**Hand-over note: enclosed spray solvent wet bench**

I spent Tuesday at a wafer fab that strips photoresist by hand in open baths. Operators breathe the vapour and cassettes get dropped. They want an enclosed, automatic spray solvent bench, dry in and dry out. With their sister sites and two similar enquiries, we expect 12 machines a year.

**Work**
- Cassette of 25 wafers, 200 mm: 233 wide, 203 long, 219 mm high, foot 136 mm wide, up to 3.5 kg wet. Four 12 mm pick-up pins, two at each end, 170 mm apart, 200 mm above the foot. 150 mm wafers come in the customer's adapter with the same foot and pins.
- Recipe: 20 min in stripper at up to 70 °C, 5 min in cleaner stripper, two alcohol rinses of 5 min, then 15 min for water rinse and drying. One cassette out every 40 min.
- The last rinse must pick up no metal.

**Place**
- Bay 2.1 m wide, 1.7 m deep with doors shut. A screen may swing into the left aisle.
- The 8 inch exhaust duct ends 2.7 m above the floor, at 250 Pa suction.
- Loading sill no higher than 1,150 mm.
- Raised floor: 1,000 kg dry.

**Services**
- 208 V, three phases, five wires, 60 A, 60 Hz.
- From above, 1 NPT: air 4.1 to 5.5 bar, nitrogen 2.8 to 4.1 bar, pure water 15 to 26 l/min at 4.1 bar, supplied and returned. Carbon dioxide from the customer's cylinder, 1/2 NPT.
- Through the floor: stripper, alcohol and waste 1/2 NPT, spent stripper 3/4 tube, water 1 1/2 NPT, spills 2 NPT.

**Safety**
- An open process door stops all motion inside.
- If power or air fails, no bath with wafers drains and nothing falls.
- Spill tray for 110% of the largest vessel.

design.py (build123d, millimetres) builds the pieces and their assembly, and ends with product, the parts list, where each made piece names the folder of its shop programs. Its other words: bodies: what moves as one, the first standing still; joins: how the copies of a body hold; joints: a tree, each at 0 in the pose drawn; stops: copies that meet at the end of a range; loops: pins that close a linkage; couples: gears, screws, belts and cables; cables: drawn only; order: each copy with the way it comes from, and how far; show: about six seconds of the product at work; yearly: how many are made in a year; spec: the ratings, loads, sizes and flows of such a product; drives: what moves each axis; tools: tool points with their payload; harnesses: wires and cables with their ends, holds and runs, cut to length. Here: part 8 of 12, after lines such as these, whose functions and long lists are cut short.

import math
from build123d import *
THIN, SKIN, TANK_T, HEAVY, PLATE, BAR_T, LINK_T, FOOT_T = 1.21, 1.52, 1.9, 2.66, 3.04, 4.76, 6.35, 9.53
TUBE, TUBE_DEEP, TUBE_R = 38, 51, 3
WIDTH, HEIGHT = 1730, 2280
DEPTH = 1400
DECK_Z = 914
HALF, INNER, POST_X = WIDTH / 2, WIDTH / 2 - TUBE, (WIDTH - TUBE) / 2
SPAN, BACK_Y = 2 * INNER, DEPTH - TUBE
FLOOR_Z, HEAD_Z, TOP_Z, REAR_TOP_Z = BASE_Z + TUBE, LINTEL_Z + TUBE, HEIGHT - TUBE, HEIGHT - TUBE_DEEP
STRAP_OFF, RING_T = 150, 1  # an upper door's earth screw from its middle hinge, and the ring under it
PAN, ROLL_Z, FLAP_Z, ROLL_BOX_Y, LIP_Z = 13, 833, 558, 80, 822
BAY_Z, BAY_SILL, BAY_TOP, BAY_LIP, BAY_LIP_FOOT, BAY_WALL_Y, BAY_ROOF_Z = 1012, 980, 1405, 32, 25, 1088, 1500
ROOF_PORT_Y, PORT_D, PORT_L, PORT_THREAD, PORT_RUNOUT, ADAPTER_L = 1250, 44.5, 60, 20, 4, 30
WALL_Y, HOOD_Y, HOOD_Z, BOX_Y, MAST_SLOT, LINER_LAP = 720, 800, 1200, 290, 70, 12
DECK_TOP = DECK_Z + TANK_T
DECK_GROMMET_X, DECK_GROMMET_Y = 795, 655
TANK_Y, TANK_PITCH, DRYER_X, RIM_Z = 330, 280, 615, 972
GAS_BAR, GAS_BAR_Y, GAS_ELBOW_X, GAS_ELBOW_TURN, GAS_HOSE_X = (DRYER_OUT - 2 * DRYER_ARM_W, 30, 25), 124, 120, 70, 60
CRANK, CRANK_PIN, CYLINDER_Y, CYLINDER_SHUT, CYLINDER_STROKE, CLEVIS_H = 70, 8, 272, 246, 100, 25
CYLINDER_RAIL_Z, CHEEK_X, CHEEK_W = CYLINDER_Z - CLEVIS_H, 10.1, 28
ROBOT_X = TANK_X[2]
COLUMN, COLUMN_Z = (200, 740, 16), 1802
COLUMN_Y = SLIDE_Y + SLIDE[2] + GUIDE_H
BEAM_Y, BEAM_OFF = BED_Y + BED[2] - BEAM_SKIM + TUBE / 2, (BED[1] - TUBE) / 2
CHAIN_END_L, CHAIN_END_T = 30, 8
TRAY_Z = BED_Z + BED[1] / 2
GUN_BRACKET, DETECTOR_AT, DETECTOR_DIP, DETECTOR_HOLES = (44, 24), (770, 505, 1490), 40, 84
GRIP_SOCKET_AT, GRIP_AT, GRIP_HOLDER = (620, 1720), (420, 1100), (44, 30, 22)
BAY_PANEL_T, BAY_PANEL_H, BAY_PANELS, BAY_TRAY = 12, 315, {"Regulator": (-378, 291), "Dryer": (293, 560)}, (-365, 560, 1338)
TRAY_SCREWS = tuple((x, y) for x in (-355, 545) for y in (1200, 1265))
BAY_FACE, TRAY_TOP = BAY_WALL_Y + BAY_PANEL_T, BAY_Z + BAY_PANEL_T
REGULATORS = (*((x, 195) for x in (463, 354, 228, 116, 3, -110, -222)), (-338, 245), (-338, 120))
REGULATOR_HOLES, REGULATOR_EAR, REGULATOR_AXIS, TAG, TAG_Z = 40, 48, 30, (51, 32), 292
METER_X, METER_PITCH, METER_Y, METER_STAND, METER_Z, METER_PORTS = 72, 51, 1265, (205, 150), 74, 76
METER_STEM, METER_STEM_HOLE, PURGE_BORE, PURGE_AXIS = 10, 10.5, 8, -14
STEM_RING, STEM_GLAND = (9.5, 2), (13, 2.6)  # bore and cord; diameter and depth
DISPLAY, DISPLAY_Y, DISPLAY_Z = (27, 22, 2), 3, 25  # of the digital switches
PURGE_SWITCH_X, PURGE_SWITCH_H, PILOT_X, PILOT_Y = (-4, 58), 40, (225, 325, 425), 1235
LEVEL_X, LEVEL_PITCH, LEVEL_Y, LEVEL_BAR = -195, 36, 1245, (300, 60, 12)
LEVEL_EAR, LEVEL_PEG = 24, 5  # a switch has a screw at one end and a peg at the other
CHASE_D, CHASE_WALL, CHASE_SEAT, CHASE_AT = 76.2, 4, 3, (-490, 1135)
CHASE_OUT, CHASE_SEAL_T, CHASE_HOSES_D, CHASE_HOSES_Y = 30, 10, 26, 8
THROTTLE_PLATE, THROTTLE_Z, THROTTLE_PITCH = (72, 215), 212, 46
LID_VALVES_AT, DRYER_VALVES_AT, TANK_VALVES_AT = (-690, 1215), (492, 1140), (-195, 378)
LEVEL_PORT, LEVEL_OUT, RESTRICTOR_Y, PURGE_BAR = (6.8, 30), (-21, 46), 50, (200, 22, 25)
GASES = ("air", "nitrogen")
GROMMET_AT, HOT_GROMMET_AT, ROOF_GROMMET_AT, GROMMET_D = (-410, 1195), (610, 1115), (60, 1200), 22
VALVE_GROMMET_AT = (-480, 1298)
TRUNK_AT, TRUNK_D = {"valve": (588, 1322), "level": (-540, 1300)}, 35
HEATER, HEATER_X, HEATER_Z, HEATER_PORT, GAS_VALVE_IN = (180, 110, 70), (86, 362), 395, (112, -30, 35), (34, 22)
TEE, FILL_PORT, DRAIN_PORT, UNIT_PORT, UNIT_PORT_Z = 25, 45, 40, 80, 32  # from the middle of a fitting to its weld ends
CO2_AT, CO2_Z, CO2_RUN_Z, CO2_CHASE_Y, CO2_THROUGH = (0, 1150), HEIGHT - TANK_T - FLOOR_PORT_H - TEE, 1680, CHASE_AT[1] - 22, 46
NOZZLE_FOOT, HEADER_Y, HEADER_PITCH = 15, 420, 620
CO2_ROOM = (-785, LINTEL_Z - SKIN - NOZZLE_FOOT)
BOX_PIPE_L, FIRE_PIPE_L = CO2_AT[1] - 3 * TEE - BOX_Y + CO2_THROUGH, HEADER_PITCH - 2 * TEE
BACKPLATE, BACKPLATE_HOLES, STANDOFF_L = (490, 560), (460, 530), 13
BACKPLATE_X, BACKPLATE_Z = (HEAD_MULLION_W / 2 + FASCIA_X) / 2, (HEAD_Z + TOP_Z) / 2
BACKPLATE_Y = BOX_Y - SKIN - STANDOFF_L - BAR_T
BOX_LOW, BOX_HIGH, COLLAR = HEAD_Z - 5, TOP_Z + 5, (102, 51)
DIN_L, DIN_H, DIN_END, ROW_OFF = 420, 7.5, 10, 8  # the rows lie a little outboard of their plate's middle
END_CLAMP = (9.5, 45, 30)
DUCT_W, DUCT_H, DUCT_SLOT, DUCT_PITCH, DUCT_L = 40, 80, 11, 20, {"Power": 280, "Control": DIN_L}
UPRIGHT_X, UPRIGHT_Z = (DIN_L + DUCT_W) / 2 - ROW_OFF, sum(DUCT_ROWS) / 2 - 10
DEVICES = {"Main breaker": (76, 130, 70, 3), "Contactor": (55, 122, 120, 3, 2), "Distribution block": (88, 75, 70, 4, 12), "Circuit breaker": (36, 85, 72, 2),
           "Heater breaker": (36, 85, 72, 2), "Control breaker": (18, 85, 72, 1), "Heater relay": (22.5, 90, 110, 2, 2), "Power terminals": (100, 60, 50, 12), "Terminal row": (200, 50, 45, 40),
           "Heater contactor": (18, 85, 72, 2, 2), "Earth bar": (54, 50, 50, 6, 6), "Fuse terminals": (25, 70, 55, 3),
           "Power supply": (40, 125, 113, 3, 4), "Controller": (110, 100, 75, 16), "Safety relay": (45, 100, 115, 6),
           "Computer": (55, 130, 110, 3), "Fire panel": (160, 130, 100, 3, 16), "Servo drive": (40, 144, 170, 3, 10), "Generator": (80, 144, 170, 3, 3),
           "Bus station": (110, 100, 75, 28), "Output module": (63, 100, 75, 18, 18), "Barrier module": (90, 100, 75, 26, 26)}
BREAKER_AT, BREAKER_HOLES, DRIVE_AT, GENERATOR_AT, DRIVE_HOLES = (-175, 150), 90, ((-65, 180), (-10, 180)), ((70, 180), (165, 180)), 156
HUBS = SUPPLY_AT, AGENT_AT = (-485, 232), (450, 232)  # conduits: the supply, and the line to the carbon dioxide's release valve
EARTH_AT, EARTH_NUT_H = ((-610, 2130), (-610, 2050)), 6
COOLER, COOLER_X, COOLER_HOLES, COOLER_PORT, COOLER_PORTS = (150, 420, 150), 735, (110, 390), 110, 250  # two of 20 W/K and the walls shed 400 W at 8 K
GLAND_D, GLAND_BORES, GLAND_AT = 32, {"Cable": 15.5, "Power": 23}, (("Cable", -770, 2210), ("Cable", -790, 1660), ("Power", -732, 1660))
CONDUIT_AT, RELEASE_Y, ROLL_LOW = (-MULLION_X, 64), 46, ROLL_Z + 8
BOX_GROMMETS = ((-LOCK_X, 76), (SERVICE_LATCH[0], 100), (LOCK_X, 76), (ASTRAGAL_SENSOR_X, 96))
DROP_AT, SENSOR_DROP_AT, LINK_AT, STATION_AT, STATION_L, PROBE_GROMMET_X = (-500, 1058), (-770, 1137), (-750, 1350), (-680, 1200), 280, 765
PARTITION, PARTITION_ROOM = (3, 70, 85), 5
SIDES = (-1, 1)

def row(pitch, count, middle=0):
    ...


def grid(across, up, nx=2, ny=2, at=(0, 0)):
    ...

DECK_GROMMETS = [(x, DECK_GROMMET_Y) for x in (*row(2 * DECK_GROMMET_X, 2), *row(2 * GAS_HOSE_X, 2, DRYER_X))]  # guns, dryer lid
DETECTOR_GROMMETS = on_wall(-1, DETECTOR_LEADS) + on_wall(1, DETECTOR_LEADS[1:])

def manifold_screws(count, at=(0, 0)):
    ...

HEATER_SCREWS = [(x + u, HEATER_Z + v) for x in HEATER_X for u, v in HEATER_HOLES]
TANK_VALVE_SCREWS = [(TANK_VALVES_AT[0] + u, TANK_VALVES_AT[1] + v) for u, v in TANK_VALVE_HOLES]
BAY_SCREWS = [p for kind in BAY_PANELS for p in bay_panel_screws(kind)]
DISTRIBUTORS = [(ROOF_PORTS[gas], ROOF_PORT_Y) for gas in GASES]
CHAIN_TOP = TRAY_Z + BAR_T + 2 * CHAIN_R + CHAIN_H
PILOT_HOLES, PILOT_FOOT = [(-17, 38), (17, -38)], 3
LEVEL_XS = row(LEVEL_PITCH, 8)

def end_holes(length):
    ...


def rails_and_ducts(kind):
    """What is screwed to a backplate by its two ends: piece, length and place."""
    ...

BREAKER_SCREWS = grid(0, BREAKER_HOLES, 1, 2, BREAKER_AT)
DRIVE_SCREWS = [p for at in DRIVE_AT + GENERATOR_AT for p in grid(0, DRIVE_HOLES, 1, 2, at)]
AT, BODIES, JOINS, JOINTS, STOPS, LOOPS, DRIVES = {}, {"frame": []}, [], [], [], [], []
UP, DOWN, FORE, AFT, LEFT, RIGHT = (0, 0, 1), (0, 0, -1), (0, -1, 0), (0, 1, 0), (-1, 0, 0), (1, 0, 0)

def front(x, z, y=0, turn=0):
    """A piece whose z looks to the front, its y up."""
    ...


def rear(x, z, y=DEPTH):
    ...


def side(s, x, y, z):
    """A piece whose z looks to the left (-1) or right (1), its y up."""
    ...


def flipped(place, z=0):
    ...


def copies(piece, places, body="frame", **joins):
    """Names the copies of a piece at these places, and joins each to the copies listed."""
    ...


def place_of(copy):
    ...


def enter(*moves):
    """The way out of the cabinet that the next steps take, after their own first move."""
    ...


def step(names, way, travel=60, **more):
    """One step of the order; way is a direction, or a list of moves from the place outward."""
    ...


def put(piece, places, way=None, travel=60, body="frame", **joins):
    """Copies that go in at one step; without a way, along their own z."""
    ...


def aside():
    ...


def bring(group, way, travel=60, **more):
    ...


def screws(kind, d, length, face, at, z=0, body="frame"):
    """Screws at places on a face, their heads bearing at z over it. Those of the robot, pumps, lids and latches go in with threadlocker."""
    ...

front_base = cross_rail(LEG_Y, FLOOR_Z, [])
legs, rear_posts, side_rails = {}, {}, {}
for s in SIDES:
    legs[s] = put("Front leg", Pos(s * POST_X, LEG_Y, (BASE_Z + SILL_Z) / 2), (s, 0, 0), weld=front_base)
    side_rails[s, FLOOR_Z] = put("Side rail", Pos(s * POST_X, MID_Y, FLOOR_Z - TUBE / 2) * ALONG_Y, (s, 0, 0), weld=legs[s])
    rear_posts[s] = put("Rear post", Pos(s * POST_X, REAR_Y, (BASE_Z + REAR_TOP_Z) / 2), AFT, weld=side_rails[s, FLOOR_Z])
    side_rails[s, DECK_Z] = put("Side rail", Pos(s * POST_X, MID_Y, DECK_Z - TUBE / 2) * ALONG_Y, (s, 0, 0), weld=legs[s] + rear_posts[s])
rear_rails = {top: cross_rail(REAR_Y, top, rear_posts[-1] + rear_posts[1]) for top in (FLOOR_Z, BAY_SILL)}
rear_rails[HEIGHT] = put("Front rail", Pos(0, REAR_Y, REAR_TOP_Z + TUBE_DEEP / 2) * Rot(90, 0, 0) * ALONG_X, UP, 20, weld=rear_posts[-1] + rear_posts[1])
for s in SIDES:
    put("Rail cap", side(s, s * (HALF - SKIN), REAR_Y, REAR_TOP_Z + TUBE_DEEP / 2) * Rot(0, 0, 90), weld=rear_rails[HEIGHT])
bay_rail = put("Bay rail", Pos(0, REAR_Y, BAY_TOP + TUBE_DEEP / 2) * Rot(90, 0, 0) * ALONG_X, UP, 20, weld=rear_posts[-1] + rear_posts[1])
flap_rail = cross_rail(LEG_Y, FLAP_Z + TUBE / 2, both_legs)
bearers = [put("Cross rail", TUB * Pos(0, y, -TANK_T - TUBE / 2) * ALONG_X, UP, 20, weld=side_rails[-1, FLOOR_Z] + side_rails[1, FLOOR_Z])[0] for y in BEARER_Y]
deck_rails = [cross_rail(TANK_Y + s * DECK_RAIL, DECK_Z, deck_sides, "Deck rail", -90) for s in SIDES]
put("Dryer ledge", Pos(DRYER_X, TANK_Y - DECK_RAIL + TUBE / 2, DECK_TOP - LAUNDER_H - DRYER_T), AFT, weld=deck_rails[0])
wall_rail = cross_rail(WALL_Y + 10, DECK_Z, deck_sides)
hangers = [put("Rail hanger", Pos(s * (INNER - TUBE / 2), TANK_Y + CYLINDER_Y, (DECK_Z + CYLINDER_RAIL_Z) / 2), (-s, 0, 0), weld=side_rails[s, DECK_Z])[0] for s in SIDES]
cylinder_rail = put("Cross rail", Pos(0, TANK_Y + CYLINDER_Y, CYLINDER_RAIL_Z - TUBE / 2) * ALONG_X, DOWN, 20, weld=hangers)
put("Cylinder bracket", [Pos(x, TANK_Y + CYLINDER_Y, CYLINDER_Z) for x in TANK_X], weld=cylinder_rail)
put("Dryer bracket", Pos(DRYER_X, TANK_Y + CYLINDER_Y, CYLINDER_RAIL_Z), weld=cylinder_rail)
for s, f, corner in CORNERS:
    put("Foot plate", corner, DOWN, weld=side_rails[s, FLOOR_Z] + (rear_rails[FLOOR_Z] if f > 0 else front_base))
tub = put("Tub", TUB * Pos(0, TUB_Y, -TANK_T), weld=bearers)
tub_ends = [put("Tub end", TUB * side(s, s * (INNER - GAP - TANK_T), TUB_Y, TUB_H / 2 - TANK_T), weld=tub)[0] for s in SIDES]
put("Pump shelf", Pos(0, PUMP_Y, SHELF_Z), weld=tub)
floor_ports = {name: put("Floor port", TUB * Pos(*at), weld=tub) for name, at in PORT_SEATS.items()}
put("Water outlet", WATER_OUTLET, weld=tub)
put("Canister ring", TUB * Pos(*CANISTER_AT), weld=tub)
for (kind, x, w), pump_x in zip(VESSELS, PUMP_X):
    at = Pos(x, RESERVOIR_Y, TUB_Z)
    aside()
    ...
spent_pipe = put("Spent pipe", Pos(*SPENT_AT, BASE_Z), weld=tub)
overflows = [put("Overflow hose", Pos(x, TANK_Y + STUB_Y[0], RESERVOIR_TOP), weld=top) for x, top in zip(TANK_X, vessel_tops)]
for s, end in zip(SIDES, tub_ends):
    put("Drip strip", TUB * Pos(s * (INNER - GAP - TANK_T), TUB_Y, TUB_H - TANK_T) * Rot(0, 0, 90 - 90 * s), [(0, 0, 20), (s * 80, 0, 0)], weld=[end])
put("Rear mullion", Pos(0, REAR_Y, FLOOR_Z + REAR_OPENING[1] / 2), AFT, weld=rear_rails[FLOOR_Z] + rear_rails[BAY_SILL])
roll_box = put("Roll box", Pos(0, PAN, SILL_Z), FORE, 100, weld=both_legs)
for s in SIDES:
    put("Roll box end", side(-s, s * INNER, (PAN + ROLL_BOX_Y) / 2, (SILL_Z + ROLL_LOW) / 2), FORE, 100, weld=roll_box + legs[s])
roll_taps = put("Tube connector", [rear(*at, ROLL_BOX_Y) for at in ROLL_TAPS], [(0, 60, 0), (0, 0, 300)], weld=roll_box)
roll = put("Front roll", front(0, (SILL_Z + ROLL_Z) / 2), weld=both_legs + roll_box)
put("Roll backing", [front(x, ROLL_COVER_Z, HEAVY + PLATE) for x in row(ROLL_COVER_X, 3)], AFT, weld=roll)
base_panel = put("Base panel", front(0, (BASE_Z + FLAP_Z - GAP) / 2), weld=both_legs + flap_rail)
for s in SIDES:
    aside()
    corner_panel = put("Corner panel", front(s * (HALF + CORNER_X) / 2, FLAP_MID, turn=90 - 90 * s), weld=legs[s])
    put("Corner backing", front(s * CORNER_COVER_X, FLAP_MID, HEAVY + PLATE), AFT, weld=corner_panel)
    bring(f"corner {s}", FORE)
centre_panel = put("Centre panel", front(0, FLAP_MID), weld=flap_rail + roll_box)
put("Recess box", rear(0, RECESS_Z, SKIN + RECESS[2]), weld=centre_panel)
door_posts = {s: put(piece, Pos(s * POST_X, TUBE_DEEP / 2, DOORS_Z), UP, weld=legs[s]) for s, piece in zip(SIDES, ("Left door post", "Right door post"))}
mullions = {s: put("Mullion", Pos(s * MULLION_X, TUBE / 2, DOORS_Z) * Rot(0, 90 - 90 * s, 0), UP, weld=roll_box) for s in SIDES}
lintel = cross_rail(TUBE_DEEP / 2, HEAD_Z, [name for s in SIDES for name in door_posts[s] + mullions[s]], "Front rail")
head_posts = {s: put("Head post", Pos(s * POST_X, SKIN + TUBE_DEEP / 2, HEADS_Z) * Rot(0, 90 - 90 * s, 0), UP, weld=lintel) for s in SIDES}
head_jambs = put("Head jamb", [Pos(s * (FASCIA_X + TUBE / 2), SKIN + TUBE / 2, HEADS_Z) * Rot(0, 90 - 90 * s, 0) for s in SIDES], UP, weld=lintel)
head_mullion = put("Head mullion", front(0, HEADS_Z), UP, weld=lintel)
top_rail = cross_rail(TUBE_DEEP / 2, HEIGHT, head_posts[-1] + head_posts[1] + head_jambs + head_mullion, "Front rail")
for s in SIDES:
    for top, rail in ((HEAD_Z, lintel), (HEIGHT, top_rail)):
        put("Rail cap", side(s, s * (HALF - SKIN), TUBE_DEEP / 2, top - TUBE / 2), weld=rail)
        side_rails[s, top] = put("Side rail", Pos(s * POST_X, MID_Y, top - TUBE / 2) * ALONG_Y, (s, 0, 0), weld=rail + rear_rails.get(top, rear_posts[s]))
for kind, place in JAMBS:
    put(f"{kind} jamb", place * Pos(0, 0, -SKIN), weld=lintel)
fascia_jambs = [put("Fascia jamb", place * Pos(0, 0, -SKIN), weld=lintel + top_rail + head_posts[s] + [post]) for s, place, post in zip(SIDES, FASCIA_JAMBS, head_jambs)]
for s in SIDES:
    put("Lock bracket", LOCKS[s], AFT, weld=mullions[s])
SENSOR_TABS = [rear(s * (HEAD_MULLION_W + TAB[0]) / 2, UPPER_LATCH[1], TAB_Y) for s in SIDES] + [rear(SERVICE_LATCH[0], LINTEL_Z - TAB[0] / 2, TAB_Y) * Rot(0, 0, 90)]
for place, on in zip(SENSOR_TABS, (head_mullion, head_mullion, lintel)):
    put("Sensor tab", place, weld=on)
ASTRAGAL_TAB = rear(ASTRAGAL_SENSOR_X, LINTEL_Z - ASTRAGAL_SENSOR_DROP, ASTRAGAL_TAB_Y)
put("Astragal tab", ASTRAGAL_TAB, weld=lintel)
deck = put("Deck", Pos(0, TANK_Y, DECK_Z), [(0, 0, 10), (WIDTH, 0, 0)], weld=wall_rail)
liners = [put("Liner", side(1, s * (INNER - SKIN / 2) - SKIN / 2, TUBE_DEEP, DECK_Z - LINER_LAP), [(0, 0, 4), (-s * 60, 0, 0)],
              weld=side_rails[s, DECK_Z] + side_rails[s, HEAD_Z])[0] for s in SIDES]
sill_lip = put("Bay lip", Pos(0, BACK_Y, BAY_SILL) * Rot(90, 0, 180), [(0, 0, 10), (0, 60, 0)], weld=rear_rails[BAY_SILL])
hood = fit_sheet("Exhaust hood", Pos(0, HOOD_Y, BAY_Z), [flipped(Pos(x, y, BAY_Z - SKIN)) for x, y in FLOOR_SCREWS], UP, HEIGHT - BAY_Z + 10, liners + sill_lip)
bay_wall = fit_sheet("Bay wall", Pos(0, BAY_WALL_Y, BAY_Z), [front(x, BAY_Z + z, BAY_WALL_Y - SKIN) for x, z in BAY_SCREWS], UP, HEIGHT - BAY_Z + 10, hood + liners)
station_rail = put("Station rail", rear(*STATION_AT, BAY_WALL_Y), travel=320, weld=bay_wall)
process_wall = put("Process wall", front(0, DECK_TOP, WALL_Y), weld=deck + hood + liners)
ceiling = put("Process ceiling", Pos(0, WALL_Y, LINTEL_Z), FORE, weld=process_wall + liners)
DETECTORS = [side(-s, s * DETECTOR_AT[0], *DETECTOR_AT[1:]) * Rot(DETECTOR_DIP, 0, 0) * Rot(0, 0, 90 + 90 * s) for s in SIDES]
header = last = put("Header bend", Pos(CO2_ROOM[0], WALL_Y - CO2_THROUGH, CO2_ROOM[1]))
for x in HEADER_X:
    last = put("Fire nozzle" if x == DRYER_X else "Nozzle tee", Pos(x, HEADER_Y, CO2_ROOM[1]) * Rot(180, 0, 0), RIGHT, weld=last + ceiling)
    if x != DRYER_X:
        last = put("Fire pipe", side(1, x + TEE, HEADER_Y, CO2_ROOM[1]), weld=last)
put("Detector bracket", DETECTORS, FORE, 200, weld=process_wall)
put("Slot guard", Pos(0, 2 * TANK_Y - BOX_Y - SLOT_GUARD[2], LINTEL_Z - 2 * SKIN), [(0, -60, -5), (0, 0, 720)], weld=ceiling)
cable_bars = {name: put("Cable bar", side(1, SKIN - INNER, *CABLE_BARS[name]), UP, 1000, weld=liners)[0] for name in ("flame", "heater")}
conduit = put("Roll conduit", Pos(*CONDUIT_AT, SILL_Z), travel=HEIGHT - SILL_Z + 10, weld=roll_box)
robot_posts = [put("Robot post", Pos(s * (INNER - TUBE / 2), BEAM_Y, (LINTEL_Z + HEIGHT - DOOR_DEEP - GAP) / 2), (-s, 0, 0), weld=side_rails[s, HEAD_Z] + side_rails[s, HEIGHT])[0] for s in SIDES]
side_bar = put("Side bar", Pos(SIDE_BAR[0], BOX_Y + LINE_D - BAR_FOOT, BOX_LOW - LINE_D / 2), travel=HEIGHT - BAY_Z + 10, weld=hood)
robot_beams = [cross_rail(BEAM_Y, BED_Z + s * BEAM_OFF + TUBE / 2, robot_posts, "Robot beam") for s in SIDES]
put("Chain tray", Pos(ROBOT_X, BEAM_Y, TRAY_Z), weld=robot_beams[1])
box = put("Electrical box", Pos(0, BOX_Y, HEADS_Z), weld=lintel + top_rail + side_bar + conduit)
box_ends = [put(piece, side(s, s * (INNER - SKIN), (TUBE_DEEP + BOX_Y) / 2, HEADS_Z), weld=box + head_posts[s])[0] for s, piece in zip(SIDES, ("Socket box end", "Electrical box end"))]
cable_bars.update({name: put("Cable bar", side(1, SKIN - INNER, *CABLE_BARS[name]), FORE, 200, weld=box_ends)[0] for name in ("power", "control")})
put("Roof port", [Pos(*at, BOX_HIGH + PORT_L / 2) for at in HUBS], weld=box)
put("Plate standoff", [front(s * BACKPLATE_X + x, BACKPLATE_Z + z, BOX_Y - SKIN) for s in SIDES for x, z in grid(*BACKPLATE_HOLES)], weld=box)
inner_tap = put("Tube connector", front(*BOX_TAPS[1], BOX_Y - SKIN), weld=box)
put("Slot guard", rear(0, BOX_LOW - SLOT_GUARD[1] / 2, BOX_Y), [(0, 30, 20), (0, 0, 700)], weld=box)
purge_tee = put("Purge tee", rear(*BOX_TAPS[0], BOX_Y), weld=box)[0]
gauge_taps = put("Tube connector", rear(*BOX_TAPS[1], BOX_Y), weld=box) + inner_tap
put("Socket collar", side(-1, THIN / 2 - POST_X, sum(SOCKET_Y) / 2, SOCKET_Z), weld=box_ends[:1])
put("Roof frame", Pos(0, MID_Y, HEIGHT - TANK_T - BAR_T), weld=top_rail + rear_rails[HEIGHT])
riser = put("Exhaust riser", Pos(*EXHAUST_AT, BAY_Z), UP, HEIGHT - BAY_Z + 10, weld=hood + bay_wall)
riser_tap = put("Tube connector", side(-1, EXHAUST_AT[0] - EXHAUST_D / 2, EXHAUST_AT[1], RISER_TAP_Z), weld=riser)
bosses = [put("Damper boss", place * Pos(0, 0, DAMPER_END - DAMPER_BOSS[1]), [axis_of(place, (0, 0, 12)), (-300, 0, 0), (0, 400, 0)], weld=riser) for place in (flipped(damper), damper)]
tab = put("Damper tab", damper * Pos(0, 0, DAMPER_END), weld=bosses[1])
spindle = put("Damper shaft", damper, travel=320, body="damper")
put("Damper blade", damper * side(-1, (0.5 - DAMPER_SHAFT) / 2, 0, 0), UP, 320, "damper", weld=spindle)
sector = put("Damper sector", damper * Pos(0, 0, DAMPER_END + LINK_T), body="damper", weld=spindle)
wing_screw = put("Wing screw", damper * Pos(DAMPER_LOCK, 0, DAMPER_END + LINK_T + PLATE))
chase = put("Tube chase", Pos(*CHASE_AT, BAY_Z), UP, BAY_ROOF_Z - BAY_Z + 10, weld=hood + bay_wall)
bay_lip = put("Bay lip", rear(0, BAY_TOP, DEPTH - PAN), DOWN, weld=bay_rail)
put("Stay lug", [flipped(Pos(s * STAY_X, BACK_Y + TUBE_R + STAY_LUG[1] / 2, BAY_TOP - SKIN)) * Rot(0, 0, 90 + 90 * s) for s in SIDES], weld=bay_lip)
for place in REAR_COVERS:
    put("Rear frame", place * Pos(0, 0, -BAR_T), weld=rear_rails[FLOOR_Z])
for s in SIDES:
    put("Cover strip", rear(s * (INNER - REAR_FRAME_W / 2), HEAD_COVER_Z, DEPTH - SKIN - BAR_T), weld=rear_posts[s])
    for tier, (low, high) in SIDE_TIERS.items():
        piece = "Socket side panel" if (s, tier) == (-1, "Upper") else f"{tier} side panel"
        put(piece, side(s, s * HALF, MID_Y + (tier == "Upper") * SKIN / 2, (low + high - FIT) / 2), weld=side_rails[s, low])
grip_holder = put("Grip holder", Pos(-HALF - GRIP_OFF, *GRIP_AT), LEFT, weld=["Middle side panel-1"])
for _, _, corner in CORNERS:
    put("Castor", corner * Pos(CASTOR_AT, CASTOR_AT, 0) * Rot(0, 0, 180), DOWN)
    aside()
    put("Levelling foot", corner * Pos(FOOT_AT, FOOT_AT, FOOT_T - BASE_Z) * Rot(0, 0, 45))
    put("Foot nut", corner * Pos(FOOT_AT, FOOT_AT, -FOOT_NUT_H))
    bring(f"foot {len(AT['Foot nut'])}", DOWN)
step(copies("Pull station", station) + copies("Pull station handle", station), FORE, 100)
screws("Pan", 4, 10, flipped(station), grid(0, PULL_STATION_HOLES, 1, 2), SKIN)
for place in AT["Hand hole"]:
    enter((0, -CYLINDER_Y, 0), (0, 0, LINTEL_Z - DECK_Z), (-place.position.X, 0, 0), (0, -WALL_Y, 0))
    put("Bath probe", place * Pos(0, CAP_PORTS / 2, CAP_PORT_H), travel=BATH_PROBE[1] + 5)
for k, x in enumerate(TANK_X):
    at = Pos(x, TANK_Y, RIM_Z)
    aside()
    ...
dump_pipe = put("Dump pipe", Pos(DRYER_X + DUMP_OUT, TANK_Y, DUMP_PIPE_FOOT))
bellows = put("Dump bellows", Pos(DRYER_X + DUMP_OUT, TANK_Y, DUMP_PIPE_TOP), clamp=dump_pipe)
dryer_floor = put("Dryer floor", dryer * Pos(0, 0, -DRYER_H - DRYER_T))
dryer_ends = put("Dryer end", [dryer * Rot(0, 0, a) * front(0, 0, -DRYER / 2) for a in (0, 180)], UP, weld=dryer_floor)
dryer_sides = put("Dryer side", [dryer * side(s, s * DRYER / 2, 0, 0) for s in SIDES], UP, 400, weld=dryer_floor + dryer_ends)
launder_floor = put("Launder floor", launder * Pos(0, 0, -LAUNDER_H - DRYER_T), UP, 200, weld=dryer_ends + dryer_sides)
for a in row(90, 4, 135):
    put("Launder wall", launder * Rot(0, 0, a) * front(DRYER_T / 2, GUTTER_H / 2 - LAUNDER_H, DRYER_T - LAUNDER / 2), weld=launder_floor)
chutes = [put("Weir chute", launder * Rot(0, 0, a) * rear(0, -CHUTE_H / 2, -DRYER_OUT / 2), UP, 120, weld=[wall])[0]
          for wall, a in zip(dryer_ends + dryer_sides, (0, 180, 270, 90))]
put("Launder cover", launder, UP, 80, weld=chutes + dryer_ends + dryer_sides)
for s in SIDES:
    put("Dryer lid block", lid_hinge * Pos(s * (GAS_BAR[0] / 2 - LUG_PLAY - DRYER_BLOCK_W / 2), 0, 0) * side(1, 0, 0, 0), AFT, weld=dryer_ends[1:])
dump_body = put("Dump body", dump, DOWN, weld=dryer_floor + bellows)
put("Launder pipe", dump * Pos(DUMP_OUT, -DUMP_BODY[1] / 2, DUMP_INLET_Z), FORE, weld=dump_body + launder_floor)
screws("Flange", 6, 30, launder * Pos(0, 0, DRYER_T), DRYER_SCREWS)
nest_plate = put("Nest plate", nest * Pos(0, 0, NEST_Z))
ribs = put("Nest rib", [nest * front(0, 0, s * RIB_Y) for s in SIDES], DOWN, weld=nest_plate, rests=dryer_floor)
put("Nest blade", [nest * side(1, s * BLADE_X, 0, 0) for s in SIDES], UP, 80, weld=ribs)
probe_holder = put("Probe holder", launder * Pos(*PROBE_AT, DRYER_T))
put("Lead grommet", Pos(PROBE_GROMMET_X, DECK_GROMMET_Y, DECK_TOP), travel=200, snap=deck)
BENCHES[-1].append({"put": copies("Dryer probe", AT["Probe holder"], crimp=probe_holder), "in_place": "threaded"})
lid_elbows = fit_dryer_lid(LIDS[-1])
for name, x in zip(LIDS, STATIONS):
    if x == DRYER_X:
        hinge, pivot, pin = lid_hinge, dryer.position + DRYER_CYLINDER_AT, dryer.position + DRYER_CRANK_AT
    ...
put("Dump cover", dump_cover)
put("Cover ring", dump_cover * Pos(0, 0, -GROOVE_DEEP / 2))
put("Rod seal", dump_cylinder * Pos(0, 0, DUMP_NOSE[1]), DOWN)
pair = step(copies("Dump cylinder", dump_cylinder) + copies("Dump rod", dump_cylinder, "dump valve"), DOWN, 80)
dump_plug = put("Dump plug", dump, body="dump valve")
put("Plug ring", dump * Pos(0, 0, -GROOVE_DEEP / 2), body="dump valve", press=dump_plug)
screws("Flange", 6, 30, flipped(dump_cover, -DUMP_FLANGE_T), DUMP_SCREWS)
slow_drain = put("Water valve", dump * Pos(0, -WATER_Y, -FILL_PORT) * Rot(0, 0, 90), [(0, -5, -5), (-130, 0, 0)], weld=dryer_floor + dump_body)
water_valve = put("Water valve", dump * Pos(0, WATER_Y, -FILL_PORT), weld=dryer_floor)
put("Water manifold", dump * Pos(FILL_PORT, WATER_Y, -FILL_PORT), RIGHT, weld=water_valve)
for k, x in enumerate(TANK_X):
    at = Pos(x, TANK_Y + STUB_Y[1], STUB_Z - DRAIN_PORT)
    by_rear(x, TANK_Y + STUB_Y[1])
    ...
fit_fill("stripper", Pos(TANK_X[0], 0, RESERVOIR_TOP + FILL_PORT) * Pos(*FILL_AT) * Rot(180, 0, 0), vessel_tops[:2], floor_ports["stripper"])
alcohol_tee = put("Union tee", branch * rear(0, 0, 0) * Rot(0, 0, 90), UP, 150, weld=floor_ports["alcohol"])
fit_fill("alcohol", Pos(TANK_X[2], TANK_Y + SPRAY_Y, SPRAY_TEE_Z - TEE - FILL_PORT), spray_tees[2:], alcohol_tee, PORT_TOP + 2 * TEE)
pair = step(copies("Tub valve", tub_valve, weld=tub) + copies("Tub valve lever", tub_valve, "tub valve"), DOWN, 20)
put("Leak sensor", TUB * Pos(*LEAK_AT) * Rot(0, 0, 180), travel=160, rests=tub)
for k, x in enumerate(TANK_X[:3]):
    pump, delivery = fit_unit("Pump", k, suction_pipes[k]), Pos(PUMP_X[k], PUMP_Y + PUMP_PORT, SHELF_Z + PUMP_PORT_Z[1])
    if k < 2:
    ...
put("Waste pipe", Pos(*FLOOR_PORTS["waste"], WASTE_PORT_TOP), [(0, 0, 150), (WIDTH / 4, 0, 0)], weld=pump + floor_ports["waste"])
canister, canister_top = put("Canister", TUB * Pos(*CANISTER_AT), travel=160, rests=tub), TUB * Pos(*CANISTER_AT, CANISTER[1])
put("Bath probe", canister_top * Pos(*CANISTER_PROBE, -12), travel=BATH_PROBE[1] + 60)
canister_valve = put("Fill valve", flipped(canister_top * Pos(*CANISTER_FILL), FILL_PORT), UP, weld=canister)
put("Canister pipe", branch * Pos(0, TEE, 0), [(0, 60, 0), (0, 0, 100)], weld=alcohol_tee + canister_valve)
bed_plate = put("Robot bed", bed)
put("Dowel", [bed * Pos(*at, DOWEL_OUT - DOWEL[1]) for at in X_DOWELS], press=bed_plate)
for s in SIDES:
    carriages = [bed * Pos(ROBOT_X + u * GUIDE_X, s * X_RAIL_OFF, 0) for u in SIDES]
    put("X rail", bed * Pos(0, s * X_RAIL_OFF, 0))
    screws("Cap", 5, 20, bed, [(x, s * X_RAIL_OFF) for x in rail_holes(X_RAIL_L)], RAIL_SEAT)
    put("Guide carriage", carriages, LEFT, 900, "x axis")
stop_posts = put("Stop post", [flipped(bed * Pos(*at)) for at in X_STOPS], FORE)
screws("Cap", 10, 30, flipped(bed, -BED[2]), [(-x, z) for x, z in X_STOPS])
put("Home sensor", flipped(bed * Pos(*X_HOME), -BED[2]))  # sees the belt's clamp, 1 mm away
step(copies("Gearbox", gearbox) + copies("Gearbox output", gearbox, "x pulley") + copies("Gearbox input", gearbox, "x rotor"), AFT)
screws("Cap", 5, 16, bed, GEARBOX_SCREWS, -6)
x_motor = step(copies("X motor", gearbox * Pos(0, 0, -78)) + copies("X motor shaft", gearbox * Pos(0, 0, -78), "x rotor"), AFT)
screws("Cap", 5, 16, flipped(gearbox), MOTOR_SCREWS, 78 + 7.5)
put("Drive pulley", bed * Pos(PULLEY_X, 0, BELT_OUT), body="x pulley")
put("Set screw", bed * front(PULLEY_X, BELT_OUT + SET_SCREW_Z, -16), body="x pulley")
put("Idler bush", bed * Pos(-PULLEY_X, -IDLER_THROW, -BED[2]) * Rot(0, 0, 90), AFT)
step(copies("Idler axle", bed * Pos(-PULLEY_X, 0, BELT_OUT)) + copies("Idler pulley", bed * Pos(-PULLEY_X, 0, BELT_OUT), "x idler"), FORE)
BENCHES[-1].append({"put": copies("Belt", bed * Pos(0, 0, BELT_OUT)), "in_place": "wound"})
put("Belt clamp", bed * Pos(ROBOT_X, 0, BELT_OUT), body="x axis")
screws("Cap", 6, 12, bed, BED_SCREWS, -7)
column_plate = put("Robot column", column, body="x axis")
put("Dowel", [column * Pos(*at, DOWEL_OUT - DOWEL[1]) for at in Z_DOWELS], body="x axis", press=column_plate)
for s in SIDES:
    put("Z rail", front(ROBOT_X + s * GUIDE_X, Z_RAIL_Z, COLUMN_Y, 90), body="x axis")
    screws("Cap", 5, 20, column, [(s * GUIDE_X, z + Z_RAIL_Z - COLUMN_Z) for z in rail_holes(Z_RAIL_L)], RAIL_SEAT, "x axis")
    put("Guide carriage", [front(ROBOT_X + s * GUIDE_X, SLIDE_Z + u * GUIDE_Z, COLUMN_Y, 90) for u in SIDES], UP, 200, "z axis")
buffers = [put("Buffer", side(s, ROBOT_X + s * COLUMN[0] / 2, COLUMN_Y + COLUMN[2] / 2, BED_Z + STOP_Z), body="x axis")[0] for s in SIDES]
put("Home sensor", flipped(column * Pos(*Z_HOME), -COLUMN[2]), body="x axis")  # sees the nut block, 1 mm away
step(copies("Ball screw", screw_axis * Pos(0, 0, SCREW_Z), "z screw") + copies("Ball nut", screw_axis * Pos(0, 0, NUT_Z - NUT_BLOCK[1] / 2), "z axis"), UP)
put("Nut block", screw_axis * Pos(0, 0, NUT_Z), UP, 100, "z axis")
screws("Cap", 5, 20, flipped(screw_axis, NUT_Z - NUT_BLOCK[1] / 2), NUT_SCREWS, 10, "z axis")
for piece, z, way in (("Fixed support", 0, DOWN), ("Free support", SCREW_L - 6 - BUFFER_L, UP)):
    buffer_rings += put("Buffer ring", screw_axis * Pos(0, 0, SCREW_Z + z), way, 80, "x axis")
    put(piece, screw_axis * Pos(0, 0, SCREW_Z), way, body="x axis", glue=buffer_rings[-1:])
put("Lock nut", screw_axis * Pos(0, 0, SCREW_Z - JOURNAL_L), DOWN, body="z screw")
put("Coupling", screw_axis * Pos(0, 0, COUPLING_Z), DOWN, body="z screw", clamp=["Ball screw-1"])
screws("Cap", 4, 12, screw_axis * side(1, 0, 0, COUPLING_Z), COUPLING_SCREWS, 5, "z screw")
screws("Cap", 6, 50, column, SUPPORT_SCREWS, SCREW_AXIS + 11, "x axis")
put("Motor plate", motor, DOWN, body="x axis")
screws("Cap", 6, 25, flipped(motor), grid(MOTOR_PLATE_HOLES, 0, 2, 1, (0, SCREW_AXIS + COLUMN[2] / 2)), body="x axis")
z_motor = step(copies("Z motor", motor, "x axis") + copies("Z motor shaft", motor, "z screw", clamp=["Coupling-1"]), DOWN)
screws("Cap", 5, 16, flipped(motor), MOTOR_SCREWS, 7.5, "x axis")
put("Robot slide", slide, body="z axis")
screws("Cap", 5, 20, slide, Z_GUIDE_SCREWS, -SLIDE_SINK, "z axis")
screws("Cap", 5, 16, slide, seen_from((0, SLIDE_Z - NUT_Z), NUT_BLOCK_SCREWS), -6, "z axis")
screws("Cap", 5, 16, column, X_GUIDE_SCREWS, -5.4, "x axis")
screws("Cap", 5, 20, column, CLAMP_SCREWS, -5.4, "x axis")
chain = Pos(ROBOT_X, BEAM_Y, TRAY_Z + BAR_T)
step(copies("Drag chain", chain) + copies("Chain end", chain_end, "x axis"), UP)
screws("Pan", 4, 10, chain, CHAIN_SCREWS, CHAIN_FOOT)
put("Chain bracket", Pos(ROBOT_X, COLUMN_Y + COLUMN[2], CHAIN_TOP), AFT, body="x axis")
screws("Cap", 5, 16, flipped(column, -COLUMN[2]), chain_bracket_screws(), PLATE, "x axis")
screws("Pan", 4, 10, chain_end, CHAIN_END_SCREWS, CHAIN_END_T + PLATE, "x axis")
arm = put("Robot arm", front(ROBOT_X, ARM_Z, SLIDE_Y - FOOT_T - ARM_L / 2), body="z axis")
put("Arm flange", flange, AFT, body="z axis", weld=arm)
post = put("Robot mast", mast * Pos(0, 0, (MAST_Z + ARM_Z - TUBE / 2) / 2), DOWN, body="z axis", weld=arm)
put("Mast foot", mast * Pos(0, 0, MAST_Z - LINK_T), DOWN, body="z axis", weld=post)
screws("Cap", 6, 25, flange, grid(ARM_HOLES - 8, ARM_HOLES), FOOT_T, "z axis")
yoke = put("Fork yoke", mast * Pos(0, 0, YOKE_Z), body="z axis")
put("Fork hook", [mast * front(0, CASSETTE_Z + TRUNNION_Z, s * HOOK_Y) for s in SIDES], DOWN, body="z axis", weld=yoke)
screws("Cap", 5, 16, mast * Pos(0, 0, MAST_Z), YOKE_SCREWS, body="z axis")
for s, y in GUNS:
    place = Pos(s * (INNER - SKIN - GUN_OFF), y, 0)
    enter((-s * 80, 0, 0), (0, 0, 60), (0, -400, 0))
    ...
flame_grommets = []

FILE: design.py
for s, aim in zip(SIDES, DETECTORS):
    enter((-s * 120, 0, -60), (0, -WALL_Y, 0))
    flame_grommets += put("Lead grommet", [front(x, z, WALL_Y) for x, z in DETECTOR_GROMMETS if s * x > 0], travel=20, snap=process_wall)
    put("Flame detector", aim, travel=30)
    screws("Pan", 4, 10, aim, grid(DETECTOR_HOLES, 0, 2, 1), 4)

# Pneumatic bay
bay = rear(0, BAY_Z, BAY_WALL_Y)
enter((0, 80, 0), (0, 0, -200), (0, 300, 0))
heater_elbows = []
for s, x in zip((1, -1), HEATER_X):
    at = rear(x, BAY_Z + HEATER_Z, BAY_WALL_Y)
    inlet, outlet = (at * Pos(u * HEATER_PORT[0], *HEATER_PORT[1:]) * Rot(0, 90 * u, 0) * Rot(0, 0, 90 * u) for u in (s, -s))
    aside()
    put("Heater", at)
    put("Gas valve", inlet)
    heater_elbows += put("Elbow fitting", outlet)
    bring(f"heater {len(heater_elbows)}", AFT)
put("Tank valves", rear(TANK_VALVES_AT[0], BAY_Z + TANK_VALVES_AT[1], BAY_WALL_Y))
enter((0, 0, HEIGHT - BAY_Z))
screws("Pan", 4, 10, front(0, BAY_Z, BAY_WALL_Y), HEATER_SCREWS + TANK_VALVE_SCREWS, SKIN)
enter((0, 320, 0))
distributors = {gas: put("Gas distributor", Pos(*at, BAY_ROOF_Z), DOWN, 220)[0] for gas, at in zip(GASES, DISTRIBUTORS)}
put("Panel nut", [flipped(Pos(*at, BAY_ROOF_Z + SKIN)) for at in DISTRIBUTORS], UP)
exhaust_valve = put("Exhaust valve", Pos(*DISTRIBUTORS[0], BAY_ROOF_Z + ADAPTER_L))
put("Throttle legend", bay * Pos(TAG[0] / 2 + 5 - BAY_PANELS["Regulator"][0], THROTTLE_Z, 0), glue=bay_wall)
put("Tag", bay * Pos(-REGULATORS[7][0], BAY_PANEL_H + TAG[1], 0), [(0, 80, 0), (0, 0, -80)], glue=bay_wall)
bay_panels = {kind: put(f"{kind} panel", bay) for kind in BAY_PANELS}
screws("Pan", 4, 16, bay, [(-x, z) for x, z in BAY_SCREWS], BAY_PANEL_T)
regulator_ports = []
for k, (x, z) in enumerate(REGULATORS):
    at = rear(x, BAY_Z + z, BAY_FACE)
    aside()
    put("Regulator", at)
    regulator_ports.append([put("Elbow fitting", at * Pos(s * 20, 0, REGULATOR_AXIS) * Rot(0, 90 * s, 0) * Rot(0, 0, turn))[0]
                            for s, turn in zip(SIDES if k == 8 else SIDES[::-1], (0, 180))])
    port = at * Pos(0, 0, REGULATOR_AXIS + 20)
    if k in (5, 6):
        step(copies("Pressure switch", port) + copies("Pressure display", port * Pos(0, DISPLAY_Y, 10 + DISPLAY_Z)), AFT)
    else:
        step(copies("Air gauge", port) + copies("Air gauge dial", port), AFT)
    bring(f"regulator {k + 1}", AFT)
    screws("Pan", 4, 10, at, grid(REGULATOR_HOLES, 0, 2, 1, (0, REGULATOR_EAR)), 2)
    if k < 7:
        put("Tag", rear(x, BAY_Z + TAG_Z, BAY_FACE), glue=bay_panels["Dryer" if k < 2 else "Regulator"])
throttles = rear(CHASE_AT[0], BAY_Z + THROTTLE_Z, CHASE_AT[1] + CHASE_D / 2)
put("Throttle plate", throttles)
screws("Pan", 4, 16, throttles, grid(0, THROTTLE_PLATE[1] - 16, 1, 2), BAY_PANEL_T)
put("Throttle pair", [throttles * Pos(0, z, BAY_PANEL_T) for z in row(THROTTLE_PITCH, 4)])
screws("Pan", 4, 16, throttles, grid(26, THROTTLE_PITCH, 2, 4), BAY_PANEL_T + 8)
aside()
tray, stand = put("Bay tray", Pos(0, BAY_FACE, BAY_Z)), rear(METER_X, TRAY_TOP, METER_Y)
put("Meter stand", stand, UP, weld=tray)
put("Level bar", Pos(LEVEL_X, LEVEL_Y, TRAY_TOP), weld=tray)
LABEL_Y = BAY_TRAY[2] - 24
put("Tag", [Pos(x, LABEL_Y, TRAY_TOP) for x in [*row(TAG[0] + 1, 4, METER_X), *PILOT_X]], glue=tray)
put("Level legend", Pos(LEVEL_X, LABEL_Y, TRAY_TOP), glue=tray)
for x in row(METER_PITCH, 4):
    step(copies("Flowmeter", stand * Pos(x, METER_Z, 0)) + copies("Flowmeter knob", stand * Pos(x, METER_Z - 48, 0)), AFT)
screws("Pan", 4, 16, flipped(stand), grid(METER_PITCH, METER_PORTS / 2, 4, 2, (0, METER_Z)), BAY_PANEL_T)
purge_bar = stand * Pos(0, METER_Z - METER_PORTS / 2, -BAY_PANEL_T)
put("Stem ring", [purge_bar * Pos(x, 0, -STEM_GLAND[1] / 2) for x in row(METER_PITCH, 4)], FORE)
aside()
put("Purge manifold", purge_bar, glue=["Meter stand-1"])
purge_inlet = put("Elbow fitting", purge_bar * Pos(PURGE_BAR[0] / 2, 0, PURGE_AXIS) * Rot(0, 90, 0) * Rot(0, 0, -90))
bring("purge manifold", FORE)
for x in PURGE_SWITCH_X:
    at = rear(x, TRAY_TOP + METER_STAND[1], METER_Y)
    step(copies("Purge switch", at) + copies("Pressure display", at * Pos(0, PURGE_SWITCH_H + DISPLAY_Y, 1 + DISPLAY_Z)), AFT)
    screws("Cap", 4, 12, Pos(x, METER_Y - BAY_PANEL_T / 2, TRAY_TOP + METER_STAND[1]), grid(20, 0, 2, 1), 2)
pump_valve_ports = []
for k, x in enumerate(PILOT_X[::-1]):
    at = Pos(x, PILOT_Y, TRAY_TOP)
    aside()
    put("Pilot valve", at)
    pump_valve_ports.append([put("Elbow fitting", at * Pos(s * 23, s * 20, 12) * Rot(0, 90 * s, 0) * Rot(0, 0, 90 - 90 * s))[0] for s in SIDES])
    bring(f"pump valve {k + 1}", UP)
    screws("Cap", 4, 12, at, PILOT_HOLES, PILOT_FOOT)
level_switches = put("Level switch", [Pos(LEVEL_X + x, LEVEL_Y, TRAY_TOP + LEVEL_BAR[2]) for x in LEVEL_XS])
screws("Cap", 4, 12, Pos(LEVEL_X, LEVEL_Y, TRAY_TOP + LEVEL_BAR[2]), [(x, LEVEL_EAR) for x in LEVEL_XS], 3)
put("Restrictor rail", Pos(LEVEL_X + LEVEL_PORT[0], LEVEL_Y + RESTRICTOR_Y, TRAY_TOP + LEVEL_BAR[2] + LEVEL_PORT[1]), AFT, press=level_switches)
put("Dryer valves", Pos(*DRYER_VALVES_AT, TRAY_TOP))

screws("Cap", 4, 12, AT["Dryer valves"][0], manifold_screws(4), 4)
bring("bay tray", AFT)
screws("Pan", 4, 16, Pos(0, 0, TRAY_TOP), TRAY_SCREWS)
put("Lid valves", Pos(*LID_VALVES_AT, BAY_Z))
screws("Pan", 4, 10, AT["Lid valves"][0], manifold_screws(4), 4)
put("Hose grommet", Pos(*GROMMET_AT, BAY_Z), snap=hood)
put("Hose grommet", Pos(*ROOF_GROMMET_AT, BAY_ROOF_Z + SKIN), snap=bay_wall)
valve_grommet = put("Lead grommet", Pos(*VALVE_GROMMET_AT, BAY_ROOF_Z + SKIN), snap=bay_wall)
put("Trunk grommet", [Pos(*at, BAY_Z) for at in TRUNK_AT.values()], snap=hood)
hot_drop = put("Hose grommet", Pos(*HOT_GROMMET_AT, BAY_Z), [(0, 0, 110), (-45, 10, 0)], snap=hood)
sensor_drop = put("Hose grommet", Pos(*SENSOR_DROP_AT, BAY_Z), travel=80, snap=hood)
bay_link = put("Hose grommet", rear(*LINK_AT, BAY_WALL_Y), [(0, 60, 0), (0, 0, -60)], snap=bay_wall)


def fit_devices(rail, length, devices, first=1.5 * DIN_END):
    """Clips devices on a rail, from its left end; a number among them is a gap. The heavy fire panel stands between two end clamps."""
    x = first - length / 2
    for device in devices:
        w = DEVICES[device][0] if device in DEVICES else device
        place = place_of(rail) * Pos(x + w / 2, 0, DIN_H)
        clamps = [place * Pos(u, 0, 0) for u in row(w + END_CLAMP[0], 2) if device == "Fire panel"]
        for at in clamps[:1]:
            put("End clamp", at, RIGHT, length, clamp=[rail])
        if device in DEVICES:
            put(device, place, snap=[rail])
        for at in clamps[1:]:
            put("End clamp", at, RIGHT, length, clamp=[rail])
        x += w + 1


fit_devices(station_rail[0], STATION_L, ["Output module", "Bus station", PARTITION_ROOM, "Barrier module"], 9)
enter()
power_drop = put("Power gland", Pos(*DROP_AT, BAY_Z), [(0, 0, 30), (0, -70, 0), (0, 0, HEIGHT - BAY_Z)])
put("Gland nut", Pos(*DROP_AT, BAY_Z - SKIN), [(0, 0, -150), (0, 500, 0)])
deck_grommets = []
for x, y in DECK_GROMMETS:
    enter((math.copysign(700, x) - x, 0, 0), (0, -WALL_Y, 0))
    deck_grommets += put("Hose grommet" if x == DECK_GROMMET_X else "Lead grommet", Pos(x, y, DECK_TOP), travel=200, snap=deck)
enter()

# Fire protection: carbon dioxide from the roof to the electrical box, the robot's room, the process room and the plenum
chase_tee, roof_tee = Pos(CHASE_AT[0], CO2_CHASE_Y, CO2_ROOM[1]), Pos(*CO2_AT, CO2_Z)
room_pipe = put("Room fire pipe", chase_tee * Pos(-TEE, 0, 0), AFT, 800, weld=header)
aside()
lower_tee = put("Union tee", chase_tee * Rot(0, -90, 0), weld=room_pipe)
plenum_pipe = put("Fire pipe", flipped(chase_tee, -TEE), weld=lower_tee)
bring("plenum fire pipe", UP, HEIGHT - DECK_Z)
put("Fire nozzle", chase_tee * front(0, -HEADER_PITCH, turn=-90), [(0, 0, -80), (0, 400, 0)], weld=plenum_pipe)
fire_main = put("Fire main", roof_tee * Pos(0, TEE, 0), travel=700, weld=lower_tee)
box_pipe = put("Box fire pipe", roof_tee * front(0, 0, -3 * TEE), [(0, CO2_THROUGH + 5, 0), (0, 0, 100)], weld=box)
robot_nozzle = put("Nozzle tee", roof_tee * side(-1, 0, -2 * TEE, 0), UP, 120, weld=box_pipe)
upper_tee = put("Union tee", roof_tee * Rot(0, 0, 90), UP, 120, weld=fire_main + robot_nozzle)
put("Fire nozzle", roof_tee * side(-1, 0, -4 * TEE - BOX_PIPE_L, 0), [(0, -10, 0), (-200, 0, -40), (0, -BOX_Y, 0)], weld=box_pipe)
put("Chase seal", Pos(*CHASE_AT, BAY_ROOF_Z + CHASE_OUT), AFT, 400, glue=chase)

# Electrical box: each rail's devices, from the left
BRANCH_BREAKERS = ("Circuit breaker-1", "Heater breaker-1", "Heater breaker-2", "Circuit breaker-2", "Circuit breaker-3")
RAIL_DEVICES = {"Power": (["Contactor", 64, *["Control breaker"] * 2, *(copy[:-2] for copy in BRANCH_BREAKERS), *[6, "Heater contactor"] * 2],
                          ["Distribution block", 0, "Earth bar", "Power terminals", 5, *["Heater relay", 16] * 3, "Heater relay"]),
                "Control": (["Computer", 20, "Power supply", 18, "Power supply", 20, "Fire panel"], ["Controller", "Output module", 7, *["Safety relay", 7] * 3, "Fuse terminals"], ["Terminal row"] * 2)}
for s, kind in zip(SIDES, RAIL_DEVICES):
    face = front(s * BACKPLATE_X, BACKPLATE_Z, BACKPLATE_Y)
    aside()
    put("Back plate", face * Pos(0, 0, -BAR_T))
    for k, (piece, length, place) in enumerate(rails_and_ducts(kind)):
        rail = put(piece, face * place, travel=100)
        screws("Pan", 4, 10, face * place, end_holes(length), 1 if piece == "Din rail" else 2)
        if piece == "Din rail":
            fit_devices(rail[0], length, RAIL_DEVICES[kind][k])
    if kind == "Power":
        put("Main breaker", face * Pos(*BREAKER_AT, 0))
        screws("Cap", 4, 12, face, BREAKER_SCREWS, 6)
        for piece, at in zip(("Servo drive", "Servo drive", "Ultrasonic generator", "Megasonic generator"), DRIVE_AT + GENERATOR_AT):
            put(piece, face * Pos(*at, 0))
        screws("Pan", 4, 10, face, DRIVE_SCREWS, 4)
    bring(f"{kind.lower()} plate", FORE, 320)
    screws("Cap", 6, 12, face, grid(*BACKPLATE_HOLES))
put("Supply bush", [flipped(Pos(*at, BOX_HIGH - SKIN)) for at in HUBS], [(0, 0, -40), (0, -BOX_Y, 0)])
EARTHS = [front(*at, BOX_Y - SKIN) for at in EARTH_AT]  # one nut clamps the bolt to the box, the other the wire's ring to the first
enter((0, 0, 300))
earth_bolts = screws("Cap", 6, 25, rear(0, 0, BOX_Y), [(-x, z) for x, z in EARTH_AT])
enter((-100, 0, 0), (0, -BOX_Y, 0))
for out in (0, EARTH_NUT_H + RING_T):
    put("Earth nut", [place * Pos(0, 0, out) for place in EARTHS], travel=40)
enter()
for place, way_out in zip(SENSOR_TABS, ((-60, 0, 0), (60, 0, 0), (0, 0, -60))):
    put("Door sensor", Pos(place.position) * rear(0, 0, BAR_T), [(0, 20, 0), way_out, (0, -150, 0)])  # sees the latch's pawl
put("Door sensor", ASTRAGAL_TAB * Pos(0, 0, BAR_T), [(0, 20, 0), (0, 0, -60), (0, -150, 0)])  # sees the left service door itself
box_grommets = [put("Lead grommet", Pos(x, y, BOX_LOW + SKIN), [(0, 0, 40), (math.copysign(300, x) - x, 0, 0), (0, -150, 0)], snap=box)[0] for x, y in BOX_GROMMETS]
roll_grommet = put("Lead grommet", Pos(0, CONDUIT_AT[1], ROLL_LOW + SKIN), [(0, 0, 90), (0, -150, 0)], snap=roll_box)

# Tie mounts
MOUNTS = {}


def fit_mounts(name, places, on, *way_out, lift=40):
    """Tie mounts along one stretch of a bundle; several are numbered."""
    enter(*way_out)
    for k, place in enumerate(places):
        MOUNTS[f"{name} {k + 1}" if places[1:] else name] = put("Tie mount", place, travel=lift, body="x axis" if on[0] in BODIES["x axis"] else "frame", glue=on)[0], place
    enter()


def under(x, y, z, turn=90):
    return flipped(Pos(x, y, z)) * Rot(0, 0, turn)


# Holds for the servo cables
fit_mounts("box", [under(x, 110, BOX_HIGH - SKIN, 0) for x in (-530, -680)], box, (0, -200, 0))
fit_mounts("rail", [side(1, -INNER, y, TOP_Z + 12) for y in (500, 740)], side_rails[-1, HEIGHT], (0, 0, 60))
fit_mounts("beam", [Pos(x, BEAM_Y, TRAY_Z) for x in (-640, -340)] + [rear(x, TRAY_Z - TUBE / 2, BEAM_Y + TUBE / 2) for x in row(320, 3, 240)], robot_beams[1], (0, 0, 400))
fit_mounts("chain in", [chain * Pos(-90, 0, 0)], ["Chain tray-1"], (0, 0, 400))
fit_mounts("chain out", [under(ROBOT_X - 47, BEAM_Y, CHAIN_TOP + CHAIN_END_T, 0)], ["Chain bracket-1"], (0, 100, 0))
fit_mounts("column", [side(-1, ROBOT_X - COLUMN[0] / 2, COLUMN_Y + COLUMN[2] / 2, z) * Rot(0, 0, 90) for z in row(-250, 3, 1720)], ["Robot column-1"], (0, 0, 900))
SERVO_MOUNTS = list(MOUNTS)

# Holds for the hoses
for name, x in (("level", -690), ("lid", GROMMET_AT[0]), ("valve", 540), ("hot", 600), ("vapour", DRYER_X + GAS_HOSE_X), ("water", 750)):
    fit_mounts(f"{name} rail", [under(x, WALL_Y + 10, DECK_Z - TUBE)], wall_rail, (0, 750, 0))
for name, places in (("level", [(-600, 1110, 90)]), ("lid", [(GROMMET_AT[0], HOOD_Y + 180, 90)]), ("valve", [(570, 1130, 90)]), ("hot", [(620, 980, 90)]), ("water", [(-200, 1100, 0), (300, 1060, 0)])):
    fit_mounts(f"{name} hood", [under(x, y, BAY_Z - SKIN, turn) for x, y, turn in places], hood, (0, 500, -150))
fit_mounts("side rail", [side(1, -INNER, 400, DECK_Z - 26)], side_rails[-1, DECK_Z], (20, 0, -60), (0, DEPTH, 0))
fit_mounts("bay roof", [under(x, y, BAY_ROOF_Z, 0) for x, y in ((450, 1290), (200, 1290), (-50, 1290), (-600, 1200))], bay_wall, (0, 0, -130), (0, 320, 0))
fit_mounts("hot roof", [under(420, 1215, BAY_ROOF_Z, 0)], bay_wall, (0, 0, -130), (0, 320, 0))
fit_mounts("panel", [rear(x, BAY_Z + BAY_PANEL_H - 10, BAY_FACE) for x in (-166, 60, 275)], bay_panels["Regulator"], (0, 320, 0))
fit_mounts("tray edge", [Pos(375, BAY_TRAY[2] - 9, TRAY_TOP)], tray, (0, 320, 0))
fit_mounts("gauge", [under(x, 180, BOX_HIGH - SKIN, 0) for x in (200, 520)], box, (0, -BOX_Y, 0))

# Holds for the wiring
for name, s in (("coax", -1), ("data", 1)):
    fit_mounts(name, [front(s * (BACKPLATE_X - UPRIGHT_X), BACKPLATE_Z + z, BACKPLATE_Y - DUCT_H, 90) for z in (-20, -150)], [f"Power duct-{(s + 7) // 2}"], (0, -200, 0))
fit_mounts("neutral", [front(-578, 2025, BOX_Y - SKIN, 90)], box, (-130, 0, 0), (0, -BOX_Y, 0))
fit_mounts("fascia", [side(-1, INNER - SKIN, 110, 1850) * Rot(0, 0, 90)], box_ends[1:], (0, -200, 0))
fit_mounts("cooler", [front(s * COOLER_X + 60, BACKPLATE_Z - 55, BOX_Y - SKIN, 90) for s in SIDES], box, (0, -BOX_Y, 0))
fit_mounts("roll", [front(-200, 950, ROLL_BOX_Y - SKIN)], roll_box, (0, -100, 0))
fit_mounts("drop", [front(DROP_AT[0], 1210, BAY_WALL_Y - SKIN, 90)], bay_wall, (0, -50, 0), (0, 0, 1100))
fit_mounts("bay floor", [Pos(-500, 1240, BAY_Z)] + [Pos(x, BAY_TRAY[2] + 12, BAY_Z) for x in row(235, 4, 42)], hood, (0, 320, 0))
fit_mounts("switches", [Pos(x, LEVEL_Y + 39, TRAY_TOP) for x in (-350, -190)], tray, (0, 320, 0), lift=15)
fit_mounts("tray", [Pos(x, 1195, TRAY_TOP) for x in (-310, -170)], tray, (0, 0, 40), (0, 320, 0))
for kind, x in zip(BAY_PANELS, (-166, 520)):
    fit_mounts(f"{kind.lower()} riser", [rear(x, BAY_Z + 190, BAY_FACE) * Rot(0, 0, 90)], bay_panels[kind], (0, 320, 0))
fit_mounts("sensor", [side(1, -INNER, 880, DECK_Z - 26)], side_rails[-1, DECK_Z], (20, 0, -60), (0, DEPTH, 0))
fit_mounts("leak", [side(1, -INNER, BACK_Y + 14, z) * Rot(0, 0, -90) for z in (720, 400)], rear_posts[-1], (0, 100, 0))
put("End resistor", rear(685, CYLINDER_RAIL_Z - 27, TANK_Y + CYLINDER_Y + TUBE / 2), travel=DEPTH - TANK_Y, glue=cylinder_rail)
for kind, x, z in GLAND_AT:
    put(f"{kind} gland", rear(x, z, BOX_Y), [(0, 60, 0), (60, 0, 60), (0, 0, HEIGHT - z)])
    put("Gland nut", rear(x, z, BOX_Y - SKIN), [(0, -20, 0), (0, 0, math.copysign(20, BACKPLATE_Z - z)), (0, -BOX_Y, 0)])
for s in SIDES:
    cooler = rear(s * COOLER_X, BACKPLATE_Z, BOX_Y)
    put("Box cooler", cooler, [(0, 80, 0), (-s * 80, 0, 0), (0, 0, 600)])
    enter((0, -BOX_Y, 0))
    screws("Cap", 6, 12, flipped(cooler), grid(*COOLER_HOLES), SKIN)
    enter()
grip_socket = side(-1, -HALF, *GRIP_SOCKET_AT)
grip_port = put("Power socket", grip_socket)[0]
put("Panel nut", grip_socket * Pos(0, 0, -THIN), [(200, 0, 0), (0, 0, 700)])
WIRED_AFTER = BODIES["frame"][-1]
